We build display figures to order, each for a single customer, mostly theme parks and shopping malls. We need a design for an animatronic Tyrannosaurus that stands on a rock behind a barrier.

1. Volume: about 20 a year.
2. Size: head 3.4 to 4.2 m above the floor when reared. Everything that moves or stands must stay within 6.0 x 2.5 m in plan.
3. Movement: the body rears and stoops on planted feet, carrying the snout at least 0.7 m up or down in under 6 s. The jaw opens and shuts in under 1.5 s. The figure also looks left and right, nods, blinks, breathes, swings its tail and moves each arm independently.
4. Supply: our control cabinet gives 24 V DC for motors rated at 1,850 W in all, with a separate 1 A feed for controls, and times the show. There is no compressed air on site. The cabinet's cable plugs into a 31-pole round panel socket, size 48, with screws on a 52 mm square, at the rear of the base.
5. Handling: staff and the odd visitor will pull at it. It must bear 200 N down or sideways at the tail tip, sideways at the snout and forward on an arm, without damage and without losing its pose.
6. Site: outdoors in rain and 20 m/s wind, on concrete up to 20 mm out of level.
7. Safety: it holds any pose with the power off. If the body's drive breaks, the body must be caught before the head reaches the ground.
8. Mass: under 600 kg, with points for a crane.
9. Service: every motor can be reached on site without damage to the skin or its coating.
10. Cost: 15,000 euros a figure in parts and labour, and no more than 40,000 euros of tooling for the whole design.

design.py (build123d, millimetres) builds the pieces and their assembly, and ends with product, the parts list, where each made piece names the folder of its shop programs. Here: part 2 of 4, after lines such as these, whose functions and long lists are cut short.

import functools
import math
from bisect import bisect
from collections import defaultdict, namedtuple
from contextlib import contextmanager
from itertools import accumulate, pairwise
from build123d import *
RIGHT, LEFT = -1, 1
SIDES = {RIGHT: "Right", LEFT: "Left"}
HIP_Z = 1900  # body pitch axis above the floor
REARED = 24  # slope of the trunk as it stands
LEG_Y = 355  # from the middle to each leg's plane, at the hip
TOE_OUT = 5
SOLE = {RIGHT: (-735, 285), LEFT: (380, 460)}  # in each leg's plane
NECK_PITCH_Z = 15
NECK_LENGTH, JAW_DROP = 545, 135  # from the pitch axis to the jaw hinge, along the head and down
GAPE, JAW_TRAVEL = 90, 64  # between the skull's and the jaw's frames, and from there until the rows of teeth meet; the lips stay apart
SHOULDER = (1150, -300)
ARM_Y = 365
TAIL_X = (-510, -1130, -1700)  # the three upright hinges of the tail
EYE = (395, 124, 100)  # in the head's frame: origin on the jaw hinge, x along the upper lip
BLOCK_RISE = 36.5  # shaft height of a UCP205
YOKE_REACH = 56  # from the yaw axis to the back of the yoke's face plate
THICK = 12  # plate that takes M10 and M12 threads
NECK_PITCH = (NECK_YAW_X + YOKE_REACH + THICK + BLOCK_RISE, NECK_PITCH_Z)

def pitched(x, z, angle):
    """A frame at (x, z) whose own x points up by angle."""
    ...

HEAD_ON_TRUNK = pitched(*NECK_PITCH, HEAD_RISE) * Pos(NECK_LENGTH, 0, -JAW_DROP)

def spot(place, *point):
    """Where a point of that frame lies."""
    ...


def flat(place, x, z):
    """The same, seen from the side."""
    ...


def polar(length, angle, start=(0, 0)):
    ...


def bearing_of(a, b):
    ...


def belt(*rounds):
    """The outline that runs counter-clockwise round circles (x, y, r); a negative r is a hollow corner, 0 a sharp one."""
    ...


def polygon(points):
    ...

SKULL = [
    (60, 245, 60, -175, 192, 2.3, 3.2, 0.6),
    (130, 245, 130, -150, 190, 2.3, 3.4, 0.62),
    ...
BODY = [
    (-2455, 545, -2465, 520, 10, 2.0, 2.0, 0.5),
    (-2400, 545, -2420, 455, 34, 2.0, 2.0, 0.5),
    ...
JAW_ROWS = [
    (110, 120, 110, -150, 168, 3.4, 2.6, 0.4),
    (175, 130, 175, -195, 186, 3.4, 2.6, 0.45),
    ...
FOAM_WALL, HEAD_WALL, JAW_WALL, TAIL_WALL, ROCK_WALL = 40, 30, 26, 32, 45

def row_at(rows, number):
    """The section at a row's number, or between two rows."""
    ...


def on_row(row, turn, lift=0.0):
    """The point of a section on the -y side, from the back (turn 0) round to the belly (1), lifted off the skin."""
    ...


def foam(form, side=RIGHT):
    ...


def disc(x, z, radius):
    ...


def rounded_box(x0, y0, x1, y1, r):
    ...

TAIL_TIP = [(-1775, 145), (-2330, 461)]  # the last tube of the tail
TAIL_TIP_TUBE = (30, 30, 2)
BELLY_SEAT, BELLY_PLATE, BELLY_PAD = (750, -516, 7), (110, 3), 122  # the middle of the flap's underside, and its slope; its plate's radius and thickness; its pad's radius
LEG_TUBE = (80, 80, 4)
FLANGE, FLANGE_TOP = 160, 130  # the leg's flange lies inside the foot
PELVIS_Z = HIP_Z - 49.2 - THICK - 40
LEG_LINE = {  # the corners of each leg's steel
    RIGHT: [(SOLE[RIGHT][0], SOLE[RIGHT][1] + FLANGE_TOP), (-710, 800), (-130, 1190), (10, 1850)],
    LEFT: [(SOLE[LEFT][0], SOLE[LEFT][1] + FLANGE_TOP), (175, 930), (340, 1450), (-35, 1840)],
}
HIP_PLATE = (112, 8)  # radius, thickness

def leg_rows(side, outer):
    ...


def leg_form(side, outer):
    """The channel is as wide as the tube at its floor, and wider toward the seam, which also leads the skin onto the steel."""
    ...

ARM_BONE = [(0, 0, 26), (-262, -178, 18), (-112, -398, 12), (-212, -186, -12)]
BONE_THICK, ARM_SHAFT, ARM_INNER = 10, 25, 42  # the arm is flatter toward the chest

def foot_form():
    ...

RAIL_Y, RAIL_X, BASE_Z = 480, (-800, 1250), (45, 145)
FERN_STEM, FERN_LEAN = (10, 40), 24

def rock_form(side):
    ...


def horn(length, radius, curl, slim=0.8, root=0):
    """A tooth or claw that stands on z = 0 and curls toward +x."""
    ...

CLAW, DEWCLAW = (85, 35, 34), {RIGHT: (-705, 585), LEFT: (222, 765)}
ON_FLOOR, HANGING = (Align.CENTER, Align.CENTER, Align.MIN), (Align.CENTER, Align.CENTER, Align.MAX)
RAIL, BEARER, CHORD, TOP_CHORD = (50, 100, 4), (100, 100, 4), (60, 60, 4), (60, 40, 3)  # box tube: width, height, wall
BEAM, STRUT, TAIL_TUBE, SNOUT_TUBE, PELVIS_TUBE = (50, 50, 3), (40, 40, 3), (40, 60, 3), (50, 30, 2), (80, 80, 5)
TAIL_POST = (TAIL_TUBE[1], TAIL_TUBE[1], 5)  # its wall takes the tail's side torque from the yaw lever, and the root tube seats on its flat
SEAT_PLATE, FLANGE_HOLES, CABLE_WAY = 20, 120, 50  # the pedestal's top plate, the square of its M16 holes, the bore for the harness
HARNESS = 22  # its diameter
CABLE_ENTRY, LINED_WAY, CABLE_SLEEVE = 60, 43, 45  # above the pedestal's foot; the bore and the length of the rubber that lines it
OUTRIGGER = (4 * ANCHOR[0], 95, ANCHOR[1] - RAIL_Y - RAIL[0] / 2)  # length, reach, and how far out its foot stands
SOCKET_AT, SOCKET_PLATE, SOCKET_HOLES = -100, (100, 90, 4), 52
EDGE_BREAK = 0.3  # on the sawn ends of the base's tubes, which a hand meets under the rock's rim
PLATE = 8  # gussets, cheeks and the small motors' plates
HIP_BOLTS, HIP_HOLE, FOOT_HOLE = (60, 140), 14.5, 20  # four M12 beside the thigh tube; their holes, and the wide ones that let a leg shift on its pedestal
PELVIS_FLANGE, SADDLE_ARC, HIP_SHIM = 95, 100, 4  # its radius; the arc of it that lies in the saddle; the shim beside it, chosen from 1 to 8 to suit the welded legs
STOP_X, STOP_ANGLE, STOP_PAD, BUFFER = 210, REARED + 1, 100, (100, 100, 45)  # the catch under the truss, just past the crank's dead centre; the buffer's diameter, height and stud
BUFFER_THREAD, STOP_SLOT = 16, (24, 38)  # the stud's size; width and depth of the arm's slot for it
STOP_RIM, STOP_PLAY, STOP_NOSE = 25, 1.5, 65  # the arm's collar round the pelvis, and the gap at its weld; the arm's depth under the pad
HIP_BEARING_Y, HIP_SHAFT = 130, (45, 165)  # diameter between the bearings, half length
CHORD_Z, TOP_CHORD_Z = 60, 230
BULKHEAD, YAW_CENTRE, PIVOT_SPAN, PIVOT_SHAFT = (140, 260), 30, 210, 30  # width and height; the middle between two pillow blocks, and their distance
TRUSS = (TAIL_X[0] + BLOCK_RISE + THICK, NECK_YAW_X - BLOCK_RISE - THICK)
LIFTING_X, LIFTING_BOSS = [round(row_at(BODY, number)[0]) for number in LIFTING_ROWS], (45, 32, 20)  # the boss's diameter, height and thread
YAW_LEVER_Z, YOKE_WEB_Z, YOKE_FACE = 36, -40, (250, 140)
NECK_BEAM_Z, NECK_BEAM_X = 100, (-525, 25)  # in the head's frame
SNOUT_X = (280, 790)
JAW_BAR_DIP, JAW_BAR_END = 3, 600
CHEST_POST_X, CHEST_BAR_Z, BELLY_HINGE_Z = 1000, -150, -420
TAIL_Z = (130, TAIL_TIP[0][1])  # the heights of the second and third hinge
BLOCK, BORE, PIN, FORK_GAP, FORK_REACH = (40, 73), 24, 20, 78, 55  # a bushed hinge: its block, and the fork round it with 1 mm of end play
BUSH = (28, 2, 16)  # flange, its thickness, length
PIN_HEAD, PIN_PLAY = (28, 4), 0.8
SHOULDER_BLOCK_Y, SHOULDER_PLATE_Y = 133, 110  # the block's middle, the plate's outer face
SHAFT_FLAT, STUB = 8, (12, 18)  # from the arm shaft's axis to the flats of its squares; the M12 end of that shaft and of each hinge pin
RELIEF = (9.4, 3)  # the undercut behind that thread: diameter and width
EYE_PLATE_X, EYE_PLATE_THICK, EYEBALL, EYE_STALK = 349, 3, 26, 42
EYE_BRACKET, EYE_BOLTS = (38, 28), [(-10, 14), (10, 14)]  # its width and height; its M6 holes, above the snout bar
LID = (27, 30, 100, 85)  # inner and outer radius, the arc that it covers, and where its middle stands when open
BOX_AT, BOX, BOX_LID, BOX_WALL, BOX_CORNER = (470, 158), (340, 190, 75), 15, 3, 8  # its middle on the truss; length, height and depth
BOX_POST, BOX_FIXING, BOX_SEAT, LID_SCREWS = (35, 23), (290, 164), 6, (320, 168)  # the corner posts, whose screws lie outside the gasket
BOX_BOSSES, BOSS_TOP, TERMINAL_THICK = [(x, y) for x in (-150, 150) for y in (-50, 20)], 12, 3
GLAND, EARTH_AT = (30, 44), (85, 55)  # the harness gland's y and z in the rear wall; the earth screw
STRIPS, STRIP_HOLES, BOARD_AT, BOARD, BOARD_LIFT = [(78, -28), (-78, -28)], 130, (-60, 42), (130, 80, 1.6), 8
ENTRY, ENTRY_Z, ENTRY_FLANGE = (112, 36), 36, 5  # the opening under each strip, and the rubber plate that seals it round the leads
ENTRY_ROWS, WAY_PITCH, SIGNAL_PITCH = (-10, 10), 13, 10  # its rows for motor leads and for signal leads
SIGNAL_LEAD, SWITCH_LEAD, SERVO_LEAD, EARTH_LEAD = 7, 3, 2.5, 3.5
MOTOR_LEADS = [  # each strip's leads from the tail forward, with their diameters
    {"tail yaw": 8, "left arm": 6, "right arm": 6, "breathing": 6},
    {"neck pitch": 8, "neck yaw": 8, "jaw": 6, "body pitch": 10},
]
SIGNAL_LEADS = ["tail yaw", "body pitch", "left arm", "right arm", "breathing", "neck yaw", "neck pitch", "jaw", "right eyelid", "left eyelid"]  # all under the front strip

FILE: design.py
BOARD_CORNER, BOARD_HOLES = 3, [(x, y) for x in (-60, 0, 60) for y in (-35, 35)]
HUB_PLUGS = {  # the middle of each socket on the hub board
    "harness": (56, 0), "body pitch": (44, 31), "right arm": (29, 31), "breathing": (14, 31), "neck yaw": (-14, 31), "jaw": (-44, 31),
    "tail yaw": (44, -31), "left arm": (14, -31), "neck pitch": (-44, -31), "right eyelid": (-58, 14), "left eyelid": (-58, -14),
}

Bearing = namedtuple("Bearing", "rise length width bolts slot foot top body bore ring short rim grub")
UCP205 = Bearing(BLOCK_RISE, 140, 38, 105, (18, 13), 15, 71, 25, 25, 34.1, 14.3, 33.7, 6)
UCP208 = Bearing(49.2, 184, 54, 137, (21, 17), 18, 98, 35, 40, 49.2, 19, 51.8, 8)

# What goes with each size of rod end: the motor plate, the gap over it, the crank, its hub and lobe, how far the shaft stands out of it, the spacer,
# the pin screw's length, the key (width, height, length, depth in the shaft), the set screw if any, the rod end itself (ISO 12240-4: ball width,
# eye width, eye, ball, length, thread, neck, hexagon), its lock nut, and how far the home switch is lifted to face the crank.
Kit = namedtuple("Kit", "pin plate gap crank hub lobe proud spacer screw key set_screw rod_end nut lift")
MASSIVE = Kit(16, THICK, 12, 60, 35, 20, -0.5, (28, 24), 65, (10, 8, 56, 5), None, (21, 15, 38, 28.58, 64, 28, 22, 22), (24, 8), BOARD_LIFT)
HEAVY = Kit(12, THICK, 10, 20, 26, 16, 2, (18, 7), 35, (8, 7, 25, 4), (6, 12), (16, 12, 30, 22.23, 50, 22, 17.5, 19), (18, 6), BOARD_LIFT)
LIGHT = Kit(8, PLATE, 8, 10, 16, 11, 0, (13, 4), 25, (5, 5, 14, 3), (5, 8), (12, 9, 22, 15.88, 36, 16, 12.5, 14), (13, 4), 0)
# Worm gearboxes of sizes 090, 050 and 030 with their motors: width, wheel housing, centre distance, where the motor starts, its diameter and length,
# the shaft, the bolt circle with its screws and their length, the rated torque and speed at the shaft, and the torque at which its limiter slips.
# They pass 41, 46 and 42% of the motor's power, and so lock themselves.
Gearmotor = namedtuple("Gearmotor", "name kit width wheel worm reach motor length shaft circle screw screw_length torque rpm slips", defaults=(None,))
LARGE = Gearmotor("Large", MASSIVE, 140, 103, -90, 190, 110, 195, 35, 130, 10, 30, 330, 6)
MEDIUM = Gearmotor("Medium", HEAVY, 92, 60, 50, 80, 88, 170, 25, 85, 8, 25, 61, 18, 80)
SMALL = Gearmotor("Small", LIGHT, 64, 40, 30, 55, 62, 130, 14, 65, 6, 16, 12, 50)
LIMITER = (56, 26)  # the cap over its disc springs and ring nut
SHAFT_COLLAR, END_WASHER, END_THREAD = 42, (50, 6), (12, 28)  # the hip crank is clamped between this collar and this washer by one screw
SWITCH, SWITCH_HOLES, SWITCH_GAP = (28, 17), (20, 10.5), 2  # a square inductive switch: length and side; its holes from the face, and apart

# A crank-rocker in the plane of its motor plate: the link's pivot, its lever and where that points, the crank's centre and throw,
# the rod's length, and where the motor and the home switch point. Every crank can run right round: its dead centres lie
# within about a degree beyond the ends of the joint's range, so that no stop is needed and nothing can stall against one.
Drive = namedtuple("Drive", "motor pivot lever angle centre throw rod heading switch")
HIP_DRIVE = Drive(LARGE, (0, 0), 380, 102, (480, 370), 81, 480, -90, -90)  # it faces the flank hatch, so its plane is upside down
NECK_YAW_DRIVE = Drive(MEDIUM, (0, 0), 110, 90, (-294, 101), 38, 294, 180, 90)
TAIL_DRIVE = NECK_YAW_DRIVE._replace(centre=(-294, 105), throw=29)
NECK_PITCH_DRIVE = Drive(MEDIUM, NECK_PITCH, 130, -22.5, (1333, -200), 29, 174, 180, 0)
JAW_DRIVE = Drive(SMALL, (0, 0), 75, 59, (225, 75), 40.5, 226, 180, 180)
ARM_DRIVE = Drive(SMALL, SHOULDER, 72, 85.5, (954, -234), 16, 196, 180, -90)
BREATH_DRIVE = Drive(SMALL, (CHEST_POST_X, BELLY_HINGE_Z), 200, 191, (757, -282), 16, 196, 90, 0)
NECK_PLATE_Y = -38  # the face on which the neck's gearbox sits
TAIL_EAR, TAIL_LEVER = 50, 70  # the crossed rods bend each hinge by this part of the one before
TAIL_BAR, TAIL_BAR_THREAD = 16, 33  # these rods are too long for threaded bar, which would buckle


def crank_face(kit):
    return kit.plate + kit.gap + kit.crank


def lever_pin(drive):
    return polar(drive.lever, drive.angle, drive.pivot)


def crank_angle(drive):
    span = math.dist(drive.centre, lever_pin(drive))
    return bearing_of(drive.centre, lever_pin(drive)) + math.degrees(math.acos((drive.throw**2 + span**2 - drive.rod**2) / (2 * drive.throw * span)))


def least_gain(drive):
    """The lever's torque over the crank's where that is least, near mid stroke."""
    sense = math.copysign(1, math.sin(math.radians(drive.angle - bearing_of(drive.pivot, drive.centre))))
    angles = []
    for pin in (polar(drive.throw, turn, drive.centre) for turn in range(361)):
        span = math.dist(drive.pivot, pin)
        angles.append(bearing_of(drive.pivot, pin) + sense * math.degrees(math.acos((drive.lever**2 + span**2 - drive.rod**2) / (2 * drive.lever * span))))
    return 1 / max(abs((b - a + 180) % 360 - 180) for a, b in pairwise(angles))


def bolt_circle(motor):
    return [polar(motor.circle / 2, angle) for angle in (45, 135, 225, 315)]


def switch_seat(drive):
    return Pos(*polar(drive.throw + drive.motor.kit.lobe + SWITCH_GAP, drive.switch, drive.centre)) * Rot(0, 0, drive.switch)


def switch_holes():
    return [(SWITCH_HOLES[0], side * SWITCH_HOLES[1] / 2) for side in (RIGHT, LEFT)]


def square(side, other=None):
    return [(x * side / 2, y * (other or side) / 2) for x in (-1, 1) for y in (-1, 1)]


def leg_cuts(side):
    ways = [bearing_of(a, b) for a, b in pairwise(LEG_LINE[side])]
    mitres = [(b - a) / 2 for a, b in pairwise(ways)]
    return [(LEG_TUBE, math.dist(*ends), start, end) for ends, start, end in zip(pairwise(LEG_LINE[side]), [ways[0] - 90, *mitres], [-m for m in mitres] + [0])]


PELVIS_HALF = LEG_Y - (LEG_TUBE[0] / 2 + HIP_PLATE[1] + HIP_SHIM + THICK) / math.cos(math.radians(TOE_OUT))
WEB_HIGH = TOP_CHORD_Z - TOP_CHORD[1] / 2 - CHORD_Z - CHORD[1] / 2
FORK_END = FORK_REACH + STRUT[0] / 2
TAIL_ROOT_X = TAIL_X[0] - YOKE_REACH - TAIL_TUBE[1]
# Sawn tube: section, length along the middle, and the bevel at each end.
CUT_LIST = {
    "Base rail": (RAIL, RAIL_X[1] - RAIL_X[0]),
    "Base end": (RAIL, 2 * RAIL_Y - RAIL[0]),
    "Base bearer": (BEARER, 2 * RAIL_Y - RAIL[0]),
    **{f"{name} pedestal": (LEG_TUBE, SOLE[side][1] + FLANGE_TOP - THICK - SEAT_PLATE - BASE_Z[1]) for side, name in SIDES.items()},
    **{f"{name} {part} tube": cut for side, name in SIDES.items() for part, cut in zip(("shank", "calf", "thigh"), leg_cuts(side))},
    "Pelvis": (PELVIS_TUBE, 2 * PELVIS_HALF, -TOE_OUT, TOE_OUT),
    "Lower chord": (CHORD, TRUSS[1] - TRUSS[0]),
    "Upper chord": (TOP_CHORD, TRUSS[1] - TRUSS[0]),
    "Diagonal": (STRUT, WEB_HIGH * math.sqrt(2), -45, -45),
    "Chest post": (BEAM, CHORD_Z - CHORD[1] / 2 - BELLY_HINGE_Z - BLOCK[0] / 2),
    "Chest bar": (STRUT, SHOULDER_PLATE_Y - LIGHT.plate - BEAM[0] / 2),
    "Neck beam": (BEAM, NECK_BEAM_X[1] - NECK_BEAM_X[0]),
    "Jaw post": (BEAM, NECK_BEAM_Z - BEAM[1] / 2 - BLOCK[0] / 2),
    "Snout bar": (SNOUT_TUBE, SNOUT_X[1] - SNOUT_X[0]),
    "Jaw bar": (TAIL_TIP_TUBE, JAW_BAR_END - FORK_END),
    "Fork tube": (STRUT, FORK_GAP),
    "Tail post": (TAIL_POST, TAIL_Z[0] + TAIL_TUBE[1] / 2 - YOKE_WEB_Z + 10),
    "Tail root tube": (TAIL_TUBE, TAIL_ROOT_X - TAIL_X[1] - BLOCK[0] / 2),
    "Tail middle tube": (TAIL_TUBE, TAIL_X[1] - FORK_END - TAIL_X[2] - BLOCK[0] / 2),
    "Tail tip tube": (TAIL_TIP_TUBE, math.dist(*TAIL_TIP), 180 - bearing_of(*TAIL_TIP), 0),
}


def box_tube(section, length, start=0, end=0):
    """Along x from 0, with the corners of EN 10219."""
    width, high, wall = section
    with BuildPart() as tube:
        with BuildSketch(Plane.YZ.offset(-high)):
            RectangleRounded(width, high, 2 * wall)
            RectangleRounded(width - 2 * wall, high - 2 * wall, wall, mode=Mode.SUBTRACT)
        extrude(amount=length + 2 * high)
        split(bisect_by=Plane.YZ.rotated((0, start, 0)))
        split(bisect_by=Plane(Pos(length, 0, 0) * Rot(0, 90 + end, 0)), keep=Keep.BOTTOM)
    return tube.part


def base_tube(name):
    with BuildPart() as piece:
        add(box_tube(*CUT_LIST[name]))
        chamfer(piece.faces().filter_by(Axis.X).edges(), EDGE_BREAK)
    return piece.part


def pedestal(name):
    with BuildPart() as piece:
        add(box_tube(*CUT_LIST[name]))
        with Locations((CABLE_ENTRY, 0, LEG_TUBE[1] / 2)):
            Hole(CABLE_WAY / 2, 2 * LEG_TUBE[2])
    return piece.part


def plate(outline, thick, holes=(), windows=()):
    """A flat piece on z = 0; holes are (diameter, centres)."""
    with BuildPart() as piece:
        with BuildSketch():
            add(outline)
            for diameter, centres in holes:
                with Locations(*centres):
                    Circle(diameter / 2, mode=Mode.SUBTRACT)
            for window in windows:
                add(window, mode=Mode.SUBTRACT)
        extrude(amount=thick)
    return piece.part


def centred(length, width, r):
    return rounded_box(-length / 2, -width / 2, length / 2, width / 2, r)


def make_pedestal_plate():
    return plate(polygon([square(FLANGE)[k] for k in (0, 2, 3, 1)]), SEAT_PLATE, [(16, square(FLANGE_HOLES)), (CABLE_WAY, [(0, 0)])])


def make_leg_flange():
    return plate(centred(FLANGE, FLANGE, 10), THICK, [(FOOT_HOLE, square(FLANGE_HOLES)), (CABLE_WAY + 2, [(0, 0)])])


def make_outrigger():
    """Tapped for a levelling foot, with a hole for an M16 anchor beside it."""
    length, reach, foot = OUTRIGGER
    outline = belt((-length / 2, 0, 0), (length / 2, 0, 0), (length / 2 - 20, reach - 20, 20), (20 - length / 2, reach - 20, 20))
    return plate(outline, THICK, [(16, [(-length / 4, foot)]), (18, [(length / 4, foot)])])


def make_socket_plate():
    return plate(centred(*SOCKET_PLATE[:2], 3), SOCKET_PLATE[2], [(49, [(0, 0)]), (4, square(SOCKET_HOLES))])


def make_hip_plate():
    return plate(disc(0, 0, HIP_PLATE[0]), HIP_PLATE[1], [(HIP_HOLE, square(*HIP_BOLTS))])


def make_hip_saddle():
    """Welded low on the hip plate: the pelvis flange slides down into it, is centred by it and rests in it."""
    with BuildPart() as saddle:
        with BuildSketch(Plane.XZ.rotated((0, 0, -SADDLE_ARC / 2))):
            with Locations((PELVIS_FLANGE + 0.2, 0)):
                Rectangle(HIP_PLATE[0] - PELVIS_FLANGE - 0.2, THICK, align=Align.MIN)
        revolve(axis=Axis.Z, revolution_arc=SADDLE_ARC)
    return saddle.part


def make_hip_shim():
    return plate(disc(0, 0, PELVIS_FLANGE), HIP_SHIM, [(HIP_HOLE, square(*HIP_BOLTS))])


def make_pelvis_flange():
    return plate(disc(0, 0, PELVIS_FLANGE), THICK, [(12, square(*HIP_BOLTS))])


def make_bearing_pad():
    return plate(centred(UCP208.length + 6, UCP208.width + 6, 8), THICK, [(15.5, [(side * UCP208.bolts / 2, 0) for side in (-1, 1)])])


def make_drop_arm():
    """Hangs from the pelvis; the body's rod pushes against its end."""
    x, z = polar(HIP_DRIVE.lever, REARED - HIP_DRIVE.angle)
    top = PELVIS_Z - PELVIS_TUBE[1] / 2 - HIP_Z
    return plate(belt((-PELVIS_TUBE[0] / 2, top, 0), (x, z, 26), (PELVIS_TUBE[0] / 2, top, 0)), SEAT_PLATE, [(MASSIVE.pin, [(x, z)])])


STOP_SEAT = round(CHORD_Z - CHORD[1] / 2 - STOP_X * math.tan(math.radians(STOP_ANGLE - REARED)) - BUFFER[1])  # below the hip axis, so negative


def make_stop_arm():
    """Welded all round the pelvis, it reaches forward to catch the body if its rod or crank is ever off; slotted for the buffer's stud."""
    middle, top, (slot, deep) = PELVIS_Z - HIP_Z, STOP_SEAT - THICK, STOP_SLOT
    collar, rear, front = PELVIS_TUBE[0] / 2 + STOP_RIM, STOP_X - BUFFER[0] / 2, STOP_X + BUFFER[0] / 2
    outline = [(collar, middle + collar), (-collar, middle + collar), (-collar, middle - collar), (collar, middle - collar), (front, top - STOP_NOSE), (front, top)]
    outline += [(STOP_X + slot / 2, top), (STOP_X + slot / 2, top - deep), (STOP_X - slot / 2, top - deep), (STOP_X - slot / 2, top), (rear, top)]
    window = centred(PELVIS_TUBE[0] + STOP_PLAY, PELVIS_TUBE[1] + STOP_PLAY, 2 * PELVIS_TUBE[2])
    return plate(polygon(outline), SEAT_PLATE, windows=[Pos(0, middle - STOP_PLAY / 2) * window])


def make_stop_pad():
    return plate(disc(0, 0, STOP_PAD / 2), THICK, [(BUFFER_THREAD, [(0, 0)])])


def make_hip_gusset():
    outline = belt((0, 0, 48), (110, TOP_CHORD_Z - 15, 15), (-110, TOP_CHORD_Z - 15, 15))
    return plate(outline, PLATE, [(HIP_SHAFT[0] + 0.4, [(0, 0)])], [belt((0, 125, 22), (55, 175, 12), (-55, 175, 12))])


def make_bulkhead():
    """Tapped for two UCP205 pillow blocks, one over the other."""
    width, high = BULKHEAD
    top = TOP_CHORD_Z + TOP_CHORD[1] / 2 + 6 - YAW_CENTRE
    outline = belt((10 - width / 2, 10 - high / 2, 10), (width / 2 - 10, 10 - high / 2, 10), (width / 2 - 10, high / 2 - 10, 10), (30, top - 8, 8), (-30, top - 8, 8), (10 - width / 2, high / 2 - 10, 10))
    return plate(outline, THICK, [(10, square(UCP205.bolts, PIVOT_SPAN))])


def stepped_shaft(middle, seat, shoulder, end):
    """Symmetric about z = 0, with an h7 seat for a pillow block at each end."""
    with BuildPart() as shaft:
        Cylinder(middle / 2, 2 * shoulder)
        Cylinder((seat - 0.02) / 2, 2 * end)
        chamfer(shaft.edges().group_by(Axis.Z)[0] + shaft.edges().group_by(Axis.Z)[-1], 1)
    return shaft.part


HIP_STEPS = (HIP_SHAFT[0], UCP208.bore, HIP_BEARING_Y - UCP208.short, HIP_SHAFT[1])
PIVOT_STEPS = (PIVOT_SHAFT, UCP205.bore, PIVOT_SPAN / 2 - UCP205.short, PIVOT_SPAN / 2 + 22)


def make_hip_shaft():
    return stepped_shaft(*HIP_STEPS)


def make_pivot_shaft():
    return stepped_shaft(*PIVOT_STEPS)


def make_lifting_boss():
    with BuildPart() as boss:
        Cylinder(LIFTING_BOSS[0] / 2, LIFTING_BOSS[1], align=ON_FLOOR)
        Hole(LIFTING_BOSS[2] / 2)
    return boss.part


YOKE_EDGE = [(YOKE_REACH, -50, 0), (YOKE_REACH, 50, 0)]
ON_PIVOT = (PIVOT_SHAFT + 0.4, [(0, 0)])


def make_yoke_web():
    return plate(belt((0, 0, 28), *YOKE_EDGE), THICK, [ON_PIVOT])


def make_yaw_lever():
    """Cranked forward, so that it passes the bulkhead's edge."""
    pin = (0, -NECK_YAW_DRIVE.lever)
    outline = belt((0, 0, 28), (-14, -52, -14), (*pin, HEAVY.lobe), *YOKE_EDGE)
    return plate(outline, THICK, [ON_PIVOT, (HEAVY.pin, [pin])])


def make_yoke_face():
    return plate(centred(*YOKE_FACE, 6), THICK, [(10, square(PIVOT_SPAN, UCP205.bolts))], [centred(50, 30, 14)])


def make_neck_cheek():
    drop = NECK_BEAM_Z - JAW_DROP
    return plate(belt((0, 0, 28), (32, drop - 8, 12), (130, drop, 16)), PLATE, [ON_PIVOT])


def make_neck_lever():
    pin = (NECK_PITCH_DRIVE.lever, 0)
    return plate(belt((0, 0, 30), (*pin, HEAVY.lobe)), THICK, [ON_PIVOT, (HEAVY.pin, [pin])])


def make_hinge_block():
    """Bored H7 for two flanged bushes."""
    with BuildPart() as block:
        Box(BLOCK[0], BLOCK[0], BLOCK[1])
        with Locations((0, 0, BLOCK[1] / 2), Pos(0, 0, -BLOCK[1] / 2) * Rot(180, 0, 0)):
            CounterSinkHole(BORE / 2, BORE / 2 + 0.5, counter_sink_angle=90)
    return block.part


def lug(ear=(), kit=LIGHT):
    """One side of a fork, which covers the fork tube's end; its ear, if any, is tapped for a rod end."""
    half = STRUT[0] / 2 + 1
    outline = [(FORK_END - 5, 6 - half, 6), (FORK_END - 5, half - 6, 6), *((*pin, kit.lobe + 1) for pin in ear), (0, 0, BLOCK[0] / 2)]
    return plate(belt(*outline), THICK, [(PIN + 0.2, [(0, 0)])] + [(kit.pin, [pin]) for pin in ear])


JAW_EAR = polar(JAW_DRIVE.lever, JAW_DRIVE.angle + GAPE + JAW_BAR_DIP)


def make_hinge_lug():
    return lug()


def make_tail_lever_lug():
    return lug([(0, TAIL_LEVER)], HEAVY)


def make_jaw_lever_lug():
    return lug([JAW_EAR])


def make_belly_lug():
    """Its lower edge stands on the flap's plate."""
    pin = polar(BREATH_DRIVE.lever, BREATH_DRIVE.angle)
    x, z = polar(FORK_REACH, BREATH_DRIVE.angle)
    seat = pitched(-CHEST_POST_X, -BELLY_HINGE_Z, 0) * pitched(*BELLY_SEAT)
    foot = [(*flat(seat, along, BELLY_PLATE[1]), 0) for along in (-50, 50)]
    return plate(belt((0, 0, BLOCK[0] / 2), (x, z, 33), (*pin, 16), *foot), THICK, [(PIN + 0.2, [(0, 0)]), (LIGHT.pin, [pin])])


def make_belly_plate():
    return plate(disc(0, 0, BELLY_PLATE[0]), BELLY_PLATE[1])


def make_root_ear():
    """On the rear bulkhead: the fixed end of the tail's first crossed rod."""
    return plate(belt((0, TAIL_EAR, HEAVY.lobe), (BLOCK_RISE, TAIL_EAR - 45, 0), (BLOCK_RISE, TAIL_EAR + 5, 0)), THICK, [(HEAVY.pin, [(0, TAIL_EAR)])])


def make_block_ear():
    half = BLOCK[0] / 2
    return plate(belt((0, TAIL_EAR, HEAVY.lobe), (2 - half, half, 0), (half - 2, half, 0)), THICK, [(HEAVY.pin, [(0, TAIL_EAR)])])


FORK_OUTSIDE = FORK_GAP / 2 + THICK
JOURNAL, PIN_SHANK = PIN - 0.05, 2 * FORK_OUTSIDE + PIN_PLAY


def threaded_end(length=STUB[1]):
    with BuildPart() as end:
        Cylinder(RELIEF[0] / 2, RELIEF[1], align=ON_FLOOR)
        with Locations((0, 0, RELIEF[1])):
            Cylinder(STUB[0] / 2, length - RELIEF[1], align=ON_FLOOR)
    return end.part


def make_hinge_pin():
    """Its middle on z = 0; the nut's washer seats on its shoulder, and leaves the fork free."""
    with BuildPart() as pin:
        with Locations((0, 0, FORK_OUTSIDE)):
            Cylinder(PIN_HEAD[0] / 2, PIN_HEAD[1], align=ON_FLOOR)
            Cylinder(JOURNAL / 2, PIN_SHANK, align=HANGING)
        with Locations(Pos(0, 0, FORK_OUTSIDE - PIN_SHANK) * Rot(180, 0, 0)):
            add(threaded_end())
        chamfer(pin.edges().group_by(Axis.Z)[0], 1)
    return pin.part


def motor_plate(drive, rounds, windows=()):
    """Drawn in the plane of its drive: the shaft's opening, the gearbox's bolt circle, and M3 holes for the home switch."""
    motor, (x, y) = drive.motor, drive.centre
    holes = [
        (motor.shaft + 14, [drive.centre]),
        (motor.screw * 1.1, [(x + u, y + v) for u, v in bolt_circle(motor)]),
        (3, [tuple(spot(switch_seat(drive), u, v, 0))[:2] for u, v in switch_holes()]),
    ]
    return plate(belt(*rounds), motor.kit.plate, holes, windows)


def make_hip_motor_plate():
    (x, z), top = HIP_DRIVE.centre, 4 - CHORD_Z
    return motor_plate(HIP_DRIVE, [(x, z, 84), (x - 82, top + 10, 10), (x + 82, top + 10, 10)])


def yaw_motor_plate(drive):
    (x, y), edge = drive.centre, CHORD[0] / 2
    return motor_plate(drive, [(x - 58, edge, 0), (x + 58, edge, 0), (x + 30, y + 30, 24), (x, y + drive.throw + 36, 16), (x - 30, y + 30, 24)])


def make_neck_yaw_motor_plate():
    return yaw_motor_plate(NECK_YAW_DRIVE)


def make_tail_motor_plate():
    return yaw_motor_plate(TAIL_DRIVE)


def make_neck_motor_plate():
    (x, z), face = NECK_PITCH_DRIVE.centre, NECK_PITCH[0] - BLOCK_RISE
    low, top = NECK_PITCH_Z - YOKE_FACE[1] / 2, NECK_PITCH_Z + YOKE_FACE[1] / 2 - 10
    return motor_plate(NECK_PITCH_DRIVE, [(x, z, 57), (x + 68, z, 16), (face + 52, -30, 12), (face + 24, -6, -8), (face + 16, top, 0), (face, top, 0), (face, low, 0), (face - THICK, low, 0)])


def make_skull_plate():
    (x, z), low = JAW_DRIVE.centre, BLOCK[0] / 2 + 4
    return motor_plate(JAW_DRIVE, [(-14, low + 8, 8), (SNOUT_X[0] - 70, low - 12, -12), (SNOUT_X[0], -3, 8), (SNOUT_X[0] + 45, 0, 11), (x, z, 44), (-52, NECK_BEAM_Z + 8, 10), (-52, NECK_BEAM_Z - 10, 10)])


def make_shoulder_plate():
    (x, z), side = ARM_DRIVE.centre, BLOCK[0] + 0.6
    rounds = [(x, z, 44), (x, z - 48, 16), (*SHOULDER, 42), (CHEST_POST_X, CHEST_BAR_Z, 36)]
    return motor_plate(ARM_DRIVE, rounds, [Pos(*SHOULDER) * Pos(0.3, 0.3) * polygon([square(side)[k] for k in (0, 2, 3, 1)]), disc(x + 105, z - 5, 30)])


def make_breathing_motor_plate():
    x, z = BREATH_DRIVE.centre
    return motor_plate(BREATH_DRIVE, [(x, z, 44), (CHEST_POST_X + 4, z - 40, 8), (CHEST_POST_X + 4, z + 30, 8)], [belt((x + 100, z - 2, 18), (x + 180, z - 2, 18))])


def crank(motor, throw):
    """Keyway to DIN 6885 opposite the pin; a set screw across, unless an end screw holds it."""
    kit = motor.kit
    width, high, _, depth = kit.key
    with BuildPart() as piece:
        add(plate(belt((0, 0, kit.hub), (throw, 0, kit.lobe)), kit.crank, [(motor.shaft, [(0, 0)]), (kit.pin, [(throw, 0)])]))
        Box(motor.shaft / 2 + high - depth + 0.3, width, kit.crank, align=(Align.MAX, Align.CENTER, Align.MIN), mode=Mode.SUBTRACT)
        if kit.set_screw:
            with Locations(Pos(0, 0, kit.crank / 2) * Rot(-90, 0, 0)):
                Cylinder(kit.set_screw[0] / 2, 2 * kit.hub, align=ON_FLOOR, mode=Mode.SUBTRACT)
    return piece.part


def make_hip_crank():
    return crank(LARGE, HIP_DRIVE.throw)


def make_end_washer():
    return plate(disc(0, 0, END_WASHER[0] / 2), END_WASHER[1], [(13.5, [(0, 0)])])


def make_long_crank():
    return crank(MEDIUM, NECK_YAW_DRIVE.throw)


def make_short_crank():
    return crank(MEDIUM, TAIL_DRIVE.throw)


def make_jaw_crank():
    return crank(SMALL, JAW_DRIVE.throw)


def make_small_crank():
    return crank(SMALL, ARM_DRIVE.throw)


def sleeve(outside, bore, length):
    with BuildPart() as piece:
        Cylinder(outside / 2, length, align=ON_FLOOR)
        Hole(bore / 2)
    return piece.part


def spacer(kit):
    return sleeve(kit.spacer[0], kit.pin + 0.5, kit.spacer[1])


# The arm shaft, from its inner end: a square for the lever, the journal, a collar that reaches out to the arm, a square for the bone, a thread.
ARM_LEVER_Y = SHOULDER_PLATE_Y - crank_face(LIGHT)
ARM_STEPS = [SHOULDER_BLOCK_Y + FORK_GAP / 2 - ARM_LEVER_Y, ARM_Y - BONE_THICK / 2 - ARM_LEVER_Y, ARM_Y + BONE_THICK / 2 - 0.5 - ARM_LEVER_Y]


def make_arm_shaft():
    collar, bone, thread = ARM_STEPS
    with BuildPart() as shaft:
        Cylinder(JOURNAL / 2, thread, align=ON_FLOOR)
        with Locations((0, 0, thread)):
            add(threaded_end())
        chamfer(shaft.edges().group_by(Axis.Z)[0] + shaft.edges().group_by(Axis.Z)[-1], 1)
        with Locations((0, 0, collar)):
            Cylinder(ARM_SHAFT / 2, bone - collar, align=ON_FLOOR)
        with Locations((0, 0, 0), (0, 0, bone)):
            with PolarLocations(SHAFT_FLAT, 4):
                Box(PIN, PIN, LIGHT.crank, align=(Align.MIN, Align.CENTER, Align.MIN), mode=Mode.SUBTRACT)
    return shaft.part


def square_hole():
    return centred(2 * SHAFT_FLAT + 0.35, 2 * SHAFT_FLAT + 0.35, 2)


def make_arm_lever():
    with BuildPart() as lever:
        add(plate(belt((0, 0, LIGHT.hub + 3), (ARM_DRIVE.lever, 0, LIGHT.lobe)), LIGHT.crank, [(LIGHT.pin, [(ARM_DRIVE.lever, 0)])], [square_hole()]))
        with Locations(Pos(0, 0, LIGHT.crank / 2) * Rot(0, -90, 0)):
            Cylinder(LIGHT.set_screw[0] / 2, 2 * LIGHT.hub, align=ON_FLOOR, mode=Mode.SUBTRACT)
    return lever.part


def make_arm_bone():
    return plate(belt(*ARM_BONE), BONE_THICK, windows=[Rot(0, 0, ARM_DRIVE.angle) * square_hole()])


SERVO_HOLES, SERVO_CASE, SERVO_SPLINE = (-19.2, 8.6), (22.8, 12.2, -5.3), (4.8, 10.8, 13.8)  # the 13 g micro servo's ears, case and spline


def make_eye_plate():
    """Stands across the snout bar, a servo and an eyeball at each end; it is screwed on from behind, and comes out by the head hatch."""
    (_, y, z), foot = EYE, SNOUT_TUBE[1] / 2
    outline = belt((-20, foot + 1, 0), (20, foot + 1, 0), (42, z - 34, -20), (y + 8, z - 8, 6), (y + 8, z + 8, 6), (-y - 8, z + 8, 6), (-y - 8, z - 8, 6), (-42, z - 34, -20))
    holes = [(2, [(side * (y + x), z) for x in SERVO_HOLES for side in (RIGHT, LEFT)]), (3.2, [(side * (y - EYE_STALK), z + up) for up in STALK_SCREWS for side in (RIGHT, LEFT)])]
    holes.append((6.6, [(x, foot + up) for x, up in EYE_BOLTS]))
    return plate(outline, EYE_PLATE_THICK, holes, [Pos(side * (y + SERVO_CASE[2]), z) * centred(SERVO_CASE[0] + 0.6, SERVO_CASE[1] + 0.6, 0.4) for side in (RIGHT, LEFT)])


def make_eye_bracket():
    width, high = EYE_BRACKET
    return plate(belt((-width / 2, 0, 0), (width / 2, 0, 0), (width / 2 - 4, high - 4, 4), (4 - width / 2, high - 4, 4)), PLATE, [(6, EYE_BOLTS)])


EYE_HEIGHT, STALK_PILOT, STALK_SCREWS, HORN_SEAT = EYE[0] - EYE_PLATE_X, (2.4, 9), (-6, 6), 16.3


def make_eyeball():
    """Its stalk stands on z = 0; it looks along +x."""
    with BuildPart() as eye:
        with Locations((0, 0, EYE_HEIGHT)):
            Sphere(EYEBALL, rotation=(0, 0, 90))
            Box(EYE_STALK, 12, 12, align=(Align.MAX, Align.CENTER, Align.CENTER))
        with BuildSketch():
            with Locations((-EYE_STALK, 0)):
                SlotCenterToCenter(2 * STALK_SCREWS[1], 14, rotation=90)
        extrude(amount=EYE_HEIGHT + 7)
        with Locations(*((-EYE_STALK, y, 0) for y in STALK_SCREWS)):
            Cylinder(STALK_PILOT[0] / 2, STALK_PILOT[1], align=ON_FLOOR, mode=Mode.SUBTRACT)
    return eye.part


def make_eyelid():
    """A slice of a ball about the servo's axis, with a hub that the horn screw draws onto the spline; its teeth are left off."""
    inner, outer, arc, _ = LID
    with BuildPart() as lid:
        with BuildSketch(Plane.XZ.rotated((0, 0, -arc / 2))):
            with Locations((0, EYE_HEIGHT)):
                Circle(outer)
            with Locations((3, 0)):
                Rectangle(outer, 2 * EYE_HEIGHT, align=Align.MIN, mode=Mode.INTERSECT)
        revolve(axis=Axis.Z, revolution_arc=arc)
        with Locations((0, 0, SERVO_SPLINE[1] + 0.4)):
            Cylinder(9, EYE_HEIGHT - inner - SERVO_SPLINE[1] + 2, align=ON_FLOOR)
        with Locations((0, 0, EYE_HEIGHT)):
            Sphere(inner, rotation=(90, 0, 0), mode=Mode.SUBTRACT)
        Cylinder(SERVO_SPLINE[0] / 2 - 0.02, SERVO_SPLINE[2], align=ON_FLOOR, mode=Mode.SUBTRACT)
        with Locations((0, 0, HORN_SEAT + 4)):
            CounterBoreHole(2.4 / 2, 4.4 / 2, 4, HORN_SEAT)
    return lid.part


STRIP_SCREWS = [(x + side * STRIP_HOLES / 2, z) for x, z in STRIPS for side in (-1, 1)]
BOARD_SCREWS = [(BOARD_AT[0] + x, BOARD_AT[1] + z) for x, z in BOARD_HOLES]


def make_terminal_plate():
    outline = belt((-154, -54, 8), (154, -54, 8), (154, 30, 8), (116, 80, 8), (-116, 80, 8), (-154, 30, 8))
    return plate(outline, TERMINAL_THICK, [(3, STRIP_SCREWS + BOARD_SCREWS), (4, [EARTH_AT]), (4.5, BOX_BOSSES)])


def box_holes(chord_z):
    """Along that chord, and above its middle."""
    holes = [(BOX_AT[0] + x - TRUSS[0], BOX_AT[1] + z - chord_z) for x, z in square(*BOX_FIXING)]
    return [(x, z) for x, z in holes if abs(z) < CHORD[1]]


def chord(name, chord_z):
    """Tapped M5 in its left wall for the junction box."""
    width, _, wall = CUT_LIST[name][0]
    with BuildPart() as piece:
        add(box_tube(*CUT_LIST[name]))
        with Locations(*(Pos(x, width / 2, z) * Rot(-90, 0, 0) for x, z in box_holes(chord_z))):
            Hole(5 / 2, 2 * wall)
    return piece.part


def make_hub_board():
    return plate(centred(*BOARD[:2], BOARD_CORNER), BOARD[2], [(3.2, BOARD_HOLES)])


# Contour hoops of round bar, each a D whose two ends meet on the link's tube and are both welded to it: the rows and the number of its section,
# the skin's wall, the tube's width and middle line, the bar, from where to where round the section it runs, its number of corners,
# and how far its straight side rises above its first corner.
Hoop = namedtuple("Hoop", "rows number wall core line bar first last corners rise", defaults=(0,))
CHORD_LINE, SNOUT_LINE, JAW_LINE = [(x, CHORD_Z) for x in TRUSS], [(x, 0) for x in SNOUT_X], [(0, 0), polar(JAW_BAR_END, -JAW_BAR_DIP)]
NECK_LINE = [flat(HEAD_ON_TRUNK, x, NECK_BEAM_Z) for x in NECK_BEAM_X]
ROOT_LINE, MIDDLE_LINE = [(x, TAIL_Z[0]) for x in TAIL_X[:2]], [(x, sum(TAIL_Z) / 2) for x in TAIL_X[1:]]
LEG_HOOPS = (("haunch", 2), ("thigh", 2), ("calf", 1))  # each with its tube, counted from the foot
HOOPS = {
    "Hip hoop": Hoop(BODY, 8.9, FOAM_WALL, CHORD[0], CHORD_LINE, 8, 0.08, 0.89, 8),
    "Waist hoop": Hoop(BODY, 11.1, FOAM_WALL, CHORD[0], CHORD_LINE, 8, 0.07, 0.92, 9),
    "Belly hoop": Hoop(BODY, 12.38, FOAM_WALL, CHORD[0], CHORD_LINE, 8, 0.07, 0.72, 7),  # ends high, and leaves the belly free to breathe
    "Shoulder hoop": Hoop(BODY, 14.0, FOAM_WALL, CHORD[0], CHORD_LINE, 8, 0.08, 0.92, 9),
    "Lower neck hoop": Hoop(BODY, 19.75, FOAM_WALL, BEAM[0], NECK_LINE, 6, 0.09, 0.88, 7),
    "Upper neck hoop": Hoop(BODY, 21, FOAM_WALL, BEAM[0], NECK_LINE, 6, 0.1, 0.86, 7),
    "Brow hoop": Hoop(SKULL, 5.7, HEAD_WALL, SNOUT_TUBE[0], SNOUT_LINE, 6, 0.14, 0.56, 4),
    "Snout hoop": Hoop(SKULL, 7.8, HEAD_WALL, SNOUT_TUBE[0], SNOUT_LINE, 6, 0.24, 0.56, 3),
    "Cheek hoop": Hoop(JAW_ROWS, 2.3, JAW_WALL, TAIL_TIP_TUBE[0], JAW_LINE, 6, 0.56, 0.88, 4, 77),
    "Chin hoop": Hoop(JAW_ROWS, 5.4, JAW_WALL, TAIL_TIP_TUBE[0], JAW_LINE, 6, 0.5, 0.78, 3),
    "First tail hoop": Hoop(BODY, 7.16, TAIL_WALL, TAIL_TUBE[0], ROOT_LINE, 6, 0.09, 0.89, 8),
    "Second tail hoop": Hoop(BODY, 6.5, TAIL_WALL, TAIL_TUBE[0], ROOT_LINE, 6, 0.34, 0.88, 6),
    "Third tail hoop": Hoop(BODY, 5.11, TAIL_WALL, TAIL_TUBE[0], MIDDLE_LINE, 6, 0.12, 0.86, 7),
    "Fourth tail hoop": Hoop(BODY, 4.5, TAIL_WALL, TAIL_TUBE[0], MIDDLE_LINE, 6, 0.15, 0.57, 4),
    "Fifth tail hoop": Hoop(BODY, 3.45, TAIL_WALL, TAIL_TIP_TUBE[0], TAIL_TIP, 6, 0.2, 0.78, 5),
    **{
        f"{SIDES[side]} {part} hoop": Hoop(leg_rows(side, True), number, FOAM_WALL, LEG_TUBE[0], LEG_LINE[side][k:k + 2], 8, first, 1 - first, 6)
        for side, stations in ((RIGHT, ((3.7, 0.18), (6, 0.18), (10, 0.24))), (LEFT, ((4, 0.17), (6, 0.22), (8.2, 0.22))))
        for (part, k), (number, first) in zip(LEG_HOOPS, stations)
    },
}
HOOP_BED, HOOP_JOINT, HOOP_BEND = 4, 1.5, 2  # the foam is drawn so far over a corner; the gap at the bar's ends, which the weld fills; bend radius in bar diameters

def hoop_line(name):
    """The bar's corners, along the section from its back point and across it; both ends meet on the middle of the tube."""
    hoop = HOOPS[name]
    row, side = row_at(hoop.rows, hoop.number), -(hoop.core + hoop.bar) / 2
    turns = [hoop.first + (hoop.last - hoop.first) * k / (hoop.corners - 1) for k in range(hoop.corners)]
    corners = [(round(math.dist((x, z), row[:2])), round(y)) for x, y, z in (on_row(row, turn, HOOP_BED - hoop.wall - hoop.bar / 2) for turn in turns)]
    top, bottom = corners[0][0] - hoop.rise, corners[-1][0]
    section = pitched(*row[:2], bearing_of(row[:2], row[2:4])).inverse()
    (ax, az), (bx, bz) = (flat(section, *point) for point in hoop.line)
    joint = round(ax + (bx - ax) * az / (az - bz))
    return [(joint - HOOP_JOINT / 2, side), (top, side), *corners, (bottom, side), (joint + HOOP_JOINT / 2, side)]


def bent_bar(corners, diameter):
    with BuildPart() as bar:
        with BuildLine() as path:
            FilletPolyline(*corners, radius=HOOP_BEND * diameter)
        with BuildSketch(Plane(corners[0], z_dir=Vector(corners[1]) - Vector(corners[0]))):
            Circle(diameter / 2)
        sweep(path=path.line)
    return bar.part


def hoop(name):
    return bent_bar(hoop_line(name), HOOPS[name].bar)


# ---------------------------------------------------------------- bought parts, to their catalogue sizes
COARSE = {2: 0.4, 3: 0.5, 4: 0.7, 5: 0.8, 6: 1.0, 8: 1.25, 10: 1.5, 12: 1.75, 16: 2.0, 20: 2.5}  # ISO 261 pitches
CAP_HEAD = {2: 3.8, 3: 5.5, 4: 7, 5: 8.5, 6: 10, 8: 13, 10: 16, 12: 18, 14: 21, 16: 24}  # ISO 4762


def cap_screw(size, length):
    with BuildPart() as screw:
        Cylinder(CAP_HEAD[size] / 2, size, align=ON_FLOOR)
        Cylinder(size / 2, length, align=HANGING)
        with BuildSketch(Plane.XY.offset(size)):
            RegularPolygon(0.4 * size, 6, major_radius=False)
        extrude(amount=-0.55 * size, mode=Mode.SUBTRACT)
    return screw.part


def stud(size, length, socket=0):
    with BuildPart() as piece:
        Cylinder(size / 2, length, align=HANGING)
        if socket:
            with BuildSketch():
                RegularPolygon(socket / 2, 6, major_radius=False)
            extrude(amount=-socket, mode=Mode.SUBTRACT)
    return piece.part


def nut(size, flats, high):
    with BuildPart() as piece:
        with BuildSketch():
            RegularPolygon(flats / 2, 6, major_radius=False)
            Circle(size / 2, mode=Mode.SUBTRACT)
        extrude(amount=high)
    return piece.part


def stop_nut_shape(size, flats, hexagon, high):
    with BuildPart() as piece:
        add(nut(size, flats, hexagon))
        add(sleeve(0.94 * flats, size, high))
    return piece.part


def make_eye_screw():
    with BuildPart() as screw:
        Cylinder(5.5 / 2, 2.4, align=ON_FLOOR)
        Cylinder(2.9 / 2, 9.5, align=HANGING)
    return screw.part


def pillow_block(size):
    """The cast foot with the outer ring; the shaft lies along y."""
    hub = size.top - size.rise
    with BuildPart() as housing:
        with BuildSketch():
            RectangleRounded(size.length, size.width, 0.3 * size.width)
            with Locations((-size.bolts / 2, 0), (size.bolts / 2, 0)):
                SlotOverall(*size.slot, mode=Mode.SUBTRACT)
        extrude(amount=size.foot)
        with BuildSketch(Plane.XZ):
            add(belt((-1.1 * hub, size.foot, 0), (1.1 * hub, size.foot, 0), (0, size.rise, hub)))
        extrude(amount=size.body / 2, both=True)
        with Locations(Pos(0, 0, size.rise) * Rot(0, 40, 0)):  # grease nipple
            Cylinder(3, hub + 7, align=ON_FLOOR)
        with Locations(Pos(0, 0, size.rise) * Rot(90, 0, 0)):
            Cylinder(size.rim / 2 + 0.05, size.width, mode=Mode.SUBTRACT)
    return housing.part


def grub_seats(size):
    """Where the two grub screws of an inner ring meet the shaft; z points outward."""
    return [Pos(0, size.short - size.ring + size.grub / 2 + 1, size.rise) * Rot(0, angle, 0) * Pos(0, 0, size.bore / 2 - 0.01) for angle in (-60, 60)]


def inner_ring(size):
    with BuildPart() as ring:
        with Locations(Pos(0, size.short, size.rise) * Rot(90, 0, 0)):
            Cylinder(size.rim / 2, size.ring, align=ON_FLOOR)
            Cylinder(size.bore / 2, size.ring, align=ON_FLOOR, mode=Mode.SUBTRACT)
        with Locations(*grub_seats(size)):
            Cylinder(size.grub / 2, 2 * size.grub, mode=Mode.SUBTRACT)
    return ring.part


def lead_outlet(size):
    return Pos(size.reach + size.length / 2, -size.worm, -(size.width + size.motor) / 2 - 7)


def gearmotor(size):
    """The output axis is z, the mounting face z = 0; the motor points along +x."""
    worm_axis = Pos(0, -size.worm, -size.width / 2) * Rot(0, 90, 0)
    with BuildPart() as case:
        Cylinder(size.circle / 2 + size.screw, size.width, align=HANGING)
        with BuildSketch(Plane.XY.offset(-4)):
            RectangleRounded(2 * size.wheel, 2 * size.wheel, 0.6 * size.wheel)
        extrude(amount=8 - size.width)
        with Locations(worm_axis * Pos(0, 0, -size.wheel)):
            Cylinder(0.33 * size.width, size.wheel + size.reach, align=ON_FLOOR)
        with Locations(worm_axis * Pos(0, 0, size.wheel + 4)):  # the motor's flange, or the first gear stage
            Box(size.motor, size.motor, size.reach - size.wheel - 4, align=ON_FLOOR)
        with Locations(worm_axis * Pos(0, 0, size.reach)):
            Cylinder(size.motor / 2 - 0.5, size.length - 12, align=ON_FLOOR)
            Cylinder(size.motor / 2 - 6, size.length, align=ON_FLOOR)
        with Locations(lead_outlet(size) * Pos(0, 0, 2)):  # terminal box
            Box(30, 20, 20, align=(Align.MAX, Align.CENTER, Align.CENTER))
        if size.slips:
            with Locations((0, 0, -size.width)):
                Cylinder(LIMITER[0] / 2, LIMITER[1], align=HANGING)
        Hole(size.shaft / 2 + 0.05, size.width - 3)
        with Locations(*bolt_circle(size)):
            Hole(size.screw / 2, 2 * size.screw)
    return case.part


def key_shape(kit):
    """Form A, or form AB where its square end lies under an end washer."""
    width, high, length, _ = kit.key
    with BuildPart() as key:
        with BuildSketch():
            SlotOverall(length, width)
            if not kit.set_screw:
                Rectangle(length / 2, width, align=(Align.MIN, Align.CENTER))
        extrude(amount=high)
    return key.part


def key_seat(size):
    kit = size.kit
    return Pos(kit.key[3] - size.shaft / 2, 0, crank_face(kit) + kit.proud - bool(kit.set_screw) - kit.key[2] / 2) * Rot(0, -90, 0)


def output_shaft(size):
    kit, end = size.kit, crank_face(size.kit) + size.kit.proud
    with BuildPart() as shaft:
        with Locations((0, 0, end)):
            Cylinder(size.shaft / 2 - 0.01, size.width + end - 3.1, align=HANGING)
        chamfer(shaft.edges().group_by(Axis.Z)[-1], 0.5)
        if not kit.set_screw:
            with Locations((0, 0, kit.plate + kit.gap)):
                Cylinder(SHAFT_COLLAR / 2, kit.plate + kit.gap - 0.5, align=HANGING)
            with Locations((0, 0, end)):
                Hole(END_THREAD[0] / 2, END_THREAD[1])
        add(key_seat(size) * key_shape(kit), mode=Mode.SUBTRACT)
    return shaft.part


def rod_end(kit):
    """The ball's axis is z; the shank points along +x."""
    _, width, eye, ball, length, thread, neck, flats = kit.rod_end
    with BuildPart() as body:
        Cylinder(eye / 2, width)
        with Locations(Pos(length, 0, 0) * Rot(0, -90, 0)):
            Cylinder(neck / 2, length - eye / 2 + 1, align=ON_FLOOR)
        with BuildSketch(Plane.YZ.offset(length)):
            RegularPolygon(flats / 2, 6, major_radius=False)
        extrude(amount=-kit.nut[1])
        with Locations(Pos(length, 0, 0) * Rot(0, 90, 0)):
            Hole(kit.pin / 2, thread)
        Sphere(ball / 2 + 0.03, mode=Mode.SUBTRACT)
    return body.part


def rod_end_ball(kit):
    with BuildPart() as ball:
        Sphere(kit.rod_end[3] / 2)
        Cylinder(kit.rod_end[3], kit.rod_end[0], mode=Mode.INTERSECT)
        Hole(kit.pin / 2)
    return ball.part


def rod_length(kit, span):
    """Threaded bar in steps of 5, screwed a diameter and a half into each rod end."""
    return 5 * round((span - 2 * kit.rod_end[4] + 3 * kit.pin) / 5)


TAIL_RODS = [math.hypot(a - b, TAIL_EAR + TAIL_LEVER) for a, b in pairwise(TAIL_X)]
RODS = {
    "Hip rod": (MASSIVE, HIP_DRIVE.rod), "Yaw rod": (HEAVY, NECK_YAW_DRIVE.rod), "Neck rod": (HEAVY, NECK_PITCH_DRIVE.rod), "Jaw rod": (LIGHT, JAW_DRIVE.rod),
    "Short rod": (LIGHT, ARM_DRIVE.rod), "First tail rod": (HEAVY, TAIL_RODS[0]), "Second tail rod": (HEAVY, TAIL_RODS[1]),
}


def rod(name):
    return stud(RODS[name][0].pin, rod_length(*RODS[name]))


def tail_rod(name):
    """Turned from bright bar."""
    length = rod_length(*RODS[name])
    with BuildPart() as bar:
        with Locations((0, 0, -length / 2)):
            Cylinder(TAIL_BAR / 2, length - 2 * TAIL_BAR_THREAD)
        with Locations((0, 0, -TAIL_BAR_THREAD), Pos(0, 0, TAIL_BAR_THREAD - length) * Rot(180, 0, 0)):
            add(threaded_end(TAIL_BAR_THREAD))
        chamfer(bar.edges().group_by(Axis.Z)[0] + bar.edges().group_by(Axis.Z)[-1], 1)
    return bar.part


def make_home_switch():
    with BuildPart() as switch:
        Box(SWITCH[0], SWITCH[1], SWITCH[1], align=(Align.MIN, Align.CENTER, Align.MIN))
        with Locations(*((x, y, SWITCH[1]) for x, y in switch_holes())):
            CounterBoreHole(3.3 / 2, 5.8 / 2, 3)
    return switch.part


def make_bush():
    with BuildPart() as bush:
        Cylinder(BUSH[0] / 2, BUSH[1], align=ON_FLOOR)
        Cylinder(BORE / 2 + 0.02, BUSH[2] - BUSH[1], align=HANGING)  # r7, in an H7 bore
        Hole(PIN / 2)
    return bush.part


def make_levelling_foot():
    with BuildPart() as foot:
        Cylinder(40, 6, align=ON_FLOOR)
        with Locations((0, 0, 6)):
            Cone(40, 13, 20, align=ON_FLOOR)
            Cylinder(8, 109, align=ON_FLOOR)
        with BuildSketch(Plane.XY.offset(26)):
            RegularPolygon(12, 6, major_radius=False)
        extrude(amount=9)
    return foot.part


def make_eye_bolt():
    """DIN 580 M20."""
    with BuildPart() as bolt:
        Cylinder(20, 13, align=ON_FLOOR)
        Cylinder(LIFTING_BOSS[2] / 2, 30, align=HANGING)
        with Locations(Pos(0, 0, 35) * Rot(90, 0, 0)):
            Torus(28, 8)
    return bolt.part


def make_buffer():
    """Rubber bonded between two steel plates, drawn as one."""
    diameter, high, stud_length = BUFFER
    with BuildPart() as buffer:
        Cylinder(diameter / 2, high, align=ON_FLOOR)
        Cylinder(BUFFER_THREAD / 2, stud_length, align=HANGING)
    return buffer.part


def make_grommet():
    """Its lip lies on z = 0."""
    with BuildPart() as grommet:
        Cylinder(CABLE_WAY / 2 + 4, 3, align=ON_FLOOR)
        Cylinder(CABLE_WAY / 2 + 0.2, 6, align=HANGING)
        Hole(LINED_WAY / 2)
    return grommet.part


def make_tube_insert():
    """Its cap lies on z = 0."""
    side, _, wall = LEG_TUBE
    with BuildPart() as insert:
        add(plate(centred(side, side, 2 * wall), 3))
        with BuildSketch():
            RectangleRounded(side - 2 * wall + 0.4, side - 2 * wall + 0.4, wall + 0.2)
        extrude(amount=-12)
        Hole(CABLE_WAY / 2)
    return insert.part


def make_cable_gland():
    """PG29, drawn tight on the harness; its thread points to -z."""
    with BuildPart() as gland:
        add(nut(37, 42, 25))
        Cylinder(37 / 2, 25, align=ON_FLOOR)
        Cylinder(37 / 2, 10, align=HANGING)
        with Locations((0, 0, 25)):
            Cone(20, 14, 14, align=ON_FLOOR)
        Hole(HARNESS / 2 + 0.2)
    return gland.part


def box_shell(depth):
    """A tray on z = 0, with a post in each corner."""
    with BuildPart() as tray:
        add(plate(centred(*BOX[:2], BOX_CORNER), depth))
        with BuildSketch(Plane.XY.offset(BOX_WALL)):
            Rectangle(BOX[0] - 2 * BOX_WALL, BOX[1] - 2 * BOX_POST[1])
            Rectangle(BOX[0] - 2 * BOX_POST[0], BOX[1] - 2 * BOX_WALL)
        extrude(amount=depth, mode=Mode.SUBTRACT)
    return tray.part


GLAND_SEAT = Pos(BOX[0] / 2, *GLAND) * Rot(0, 90, 0)
ENTRY_SEATS = [Pos(x, -BOX[1] / 2, ENTRY_Z) * Rot(90, 0, 0) for x, _ in STRIPS]  # z points down, out of the box


def make_junction_box():
    """As it comes with its openings for the gland and the two entry plates."""
    with BuildPart() as box:
        add(box_shell(BOX[2]))
        with Locations(*BOX_BOSSES):
            Cylinder(6, BOSS_TOP, align=ON_FLOOR)
        with Locations(*((x, y, BOSS_TOP) for x, y in BOX_BOSSES)):
            Hole(4 / 2, BOSS_TOP - 2)
        with Locations(*((x, y, BOX[2]) for x, y in square(*BOX_FIXING))):
            CounterBoreHole(5.5 / 2, 11 / 2, BOX[2] - BOX_SEAT)
        with Locations(*((x, y, BOX[2]) for x, y in square(*LID_SCREWS))):
            Hole(5 / 2, 14)
        with Locations(GLAND_SEAT):
            Hole(37.4 / 2, BOX_WALL)
        with Locations(*ENTRY_SEATS):
            Box(*ENTRY, BOX_WALL, align=HANGING, mode=Mode.SUBTRACT)
    return box.part


def make_junction_box_lid():
    """Its top lies on z = 0; the gasket that is foamed into its rim is left off."""
    with BuildPart() as lid:
        add(box_shell(BOX_LID))
        with Locations(*square(*LID_SCREWS)):
            Hole(5.5 / 2)
    return lid.part


def entry_holes(strip):
    """The place and diameter of each lead in that strip's entry plate, by (name, whether it is a signal lead)."""
    holes = {(name, False): (WAY_PITCH * (3 - 2 * k), ENTRY_ROWS[0], d) for k, (name, d) in enumerate(MOTOR_LEADS[strip].items())}
    for k, name in enumerate(SIGNAL_LEADS * strip):
        holes[name, True] = (SIGNAL_PITCH * (4.5 - k), ENTRY_ROWS[1], SERVO_LEAD if "eyelid" in name else SWITCH_LEAD)
    return holes


def entry_plate(strip):
    """Its flange lies on z = 0; each membrane is pierced by its lead and grips it."""
    with BuildPart() as entry:
        add(plate(centred(ENTRY[0] + 2 * ENTRY_FLANGE, ENTRY[1] + 2 * ENTRY_FLANGE, 4), ENTRY_FLANGE))
        Box(ENTRY[0] + 0.4, ENTRY[1] + 0.4, BOX_WALL + 3, align=HANGING)
        for x, y, diameter in entry_holes(strip).values():
            with Locations((x, y)):
                Hole(diameter / 2 + 0.2)
    return entry.part


def make_rear_entry_plate():
    return entry_plate(0)


def make_front_entry_plate():
    return entry_plate(1)


def make_socket():
    with BuildPart() as socket:
        add(plate(centred(65, 65, 6), 4, [(4.5, square(SOCKET_HOLES))]))
        with Locations((0, 0, -18)):
            Cylinder(24, 46, align=ON_FLOOR)
        with Locations((0, 0, 28)):
            Hole(21, 14)
    return socket.part


def make_terminal_strip():
    with BuildPart() as strip:
        Box(153, 6.5, 2.5, align=ON_FLOOR)
        with GridLocations(13, 1, 12, 1):
            Box(12, 23, 9.5, align=ON_FLOOR)
            with Locations((0, -6), (0, 6)):
                Cylinder(3.7, 20, align=ON_FLOOR)
        with Locations((-STRIP_HOLES / 2, 0, 9.5), (STRIP_HOLES / 2, 0, 9.5)):
            CounterBoreHole(4.1 / 2, 3.1, 7)
    return strip.part


def make_servo():
    length, width, middle = SERVO_CASE
    with BuildPart() as case:
        add(plate(Pos(middle, 0) * centred(32.3, width, 1), 2.5, [(2, [(x, 0) for x in SERVO_HOLES])]))
        with Locations((middle, 0, -15.9)):
            Box(length, width, 22.7, align=ON_FLOOR)
        Cylinder(5.8, SERVO_SPLINE[1], align=ON_FLOOR)
        with Locations((0, 0, SERVO_SPLINE[1])):
            Hole(SERVO_SPLINE[0] / 2 + 0.05, 2)
    return case.part


def make_servo_output():
    with BuildPart() as output:
        with Locations((0, 0, SERVO_SPLINE[2])):
            Cylinder(SERVO_SPLINE[0] / 2, 5, align=HANGING)
            Hole(2 / 2, 4.6)
    return output.part


FRONDS = [(137.5 * k, 18 + 4.5 * k, 45 * (-1) ** k, 225 - 4 * k) for k in range(14)]  # round the stem, up, rolled, long


def frond(length):
    """Arched along x, with a row of leaflets at each side."""
    edge = [(0, 2)]
    for k in range(10):
        x, reach = length * (0.2 + 0.076 * k), length * 0.15 * math.sin(math.pi * (k + 3) / 13.5)
        edge += [(x, 2 + reach / 5 * (k > 0)), (x + 0.04 * length + reach / 3, 2 + reach)]
    with BuildPart() as leaf:
        with BuildSketch(Plane.XZ):
            with BuildLine():
                for z in (-0.8, 0.8):
                    SagittaArc((0, z), (length, z), 0.14 * length)
                for x in (0, length):
                    Line((x, -0.8), (x, 0.8))
            make_face()
        extrude(amount=length / 4, both=True)
        extrude(polygon([(x, -y) for x, y in edge] + [(length - 1, 0)] + edge[::-1]), amount=length / 4, both=True, mode=Mode.INTERSECT)
    return leaf.part


def make_fern():
    with BuildPart() as fern:
        Cylinder(FERN_STEM[0] / 2, 2 * FERN_STEM[1])
        crown = Pos(0, 0, FERN_STEM[1] - 4) * Rot(0, FERN_LEAN, 0)
        with Locations(crown):
            Cylinder(13, 26)
        add([crown * Rot(0, 0, around) * Pos(9, 0, 5) * Rot(0, -up, 0) * Rot(rolled, 0, 0) * frond(length) for around, up, rolled, length in FRONDS], clean=False)
    return fern.part


# ---------------------------------------------------------------- one function a piece
def make_base_rail():
    return base_tube("Base rail")


def make_base_bearer():
    return base_tube("Base bearer")


def make_base_end():
    return base_tube("Base end")


def make_right_pedestal():
    return pedestal("Right pedestal")


def make_left_pedestal():
    return pedestal("Left pedestal")


def make_lock_nut_m16():
    return nut(MASSIVE.pin, *MASSIVE.nut)


def make_cable_sleeve():
    return sleeve(CABLE_WAY + 0.4, LINED_WAY, CABLE_SLEEVE)


def make_screw_m4x8():
    return cap_screw(4, 8)


def make_near_rock_half():
    return foam(rock_form(RIGHT), RIGHT)


def make_far_rock_half():
    return foam(rock_form(LEFT), LEFT)


def make_foot():
    return foam(foot_form())


def make_claw():
    return horn(*CLAW, slim=0.9)


def make_right_shank_tube():
    return box_tube(*CUT_LIST["Right shank tube"])


def make_right_calf_tube():
    return box_tube(*CUT_LIST["Right calf tube"])


def make_right_thigh_tube():
    return box_tube(*CUT_LIST["Right thigh tube"])


def make_right_haunch_hoop():
    return hoop("Right haunch hoop")


def make_right_thigh_hoop():
    return hoop("Right thigh hoop")


def make_right_calf_hoop():
    return hoop("Right calf hoop")


def make_screw_m16x35():
    return cap_screw(16, 35)


def make_washer_m16():
    return sleeve(30, 17, 3)


def make_right_inner_leg_skin():
    return foam(leg_form(RIGHT, outer=False), LEFT)


def make_left_shank_tube():
    return box_tube(*CUT_LIST["Left shank tube"])


def make_left_calf_tube():
    return box_tube(*CUT_LIST["Left calf tube"])


def make_left_thigh_tube():
    return box_tube(*CUT_LIST["Left thigh tube"])


def make_left_haunch_hoop():
    return hoop("Left haunch hoop")


def make_left_thigh_hoop():
    return hoop("Left thigh hoop")


def make_left_calf_hoop():
    return hoop("Left calf hoop")


def make_left_inner_leg_skin():
    return foam(leg_form(LEFT, outer=False), RIGHT)


def make_lower_chord():
    return chord("Lower chord", CHORD_Z)


def make_diagonal():
    return box_tube(*CUT_LIST["Diagonal"])


def make_upper_chord():
    return chord("Upper chord", TOP_CHORD_Z)


def make_chest_post():
    return box_tube(*CUT_LIST["Chest post"])


def make_hip_hoop():
    return hoop("Hip hoop")


def make_waist_hoop():
    return hoop("Waist hoop")


def make_belly_hoop():
    return hoop("Belly hoop")


def make_shoulder_hoop():
    return hoop("Shoulder hoop")


def make_chest_bar():
    return box_tube(*CUT_LIST["Chest bar"])


def make_ucp208_housing():
    return pillow_block(UCP208)


def make_ucp208_inner_ring():
    return inner_ring(UCP208)


def make_grub_screw_m8():
    return stud(UCP208.grub, UCP208.grub, socket=4)


def make_pelvis():
    return box_tube(*CUT_LIST["Pelvis"])
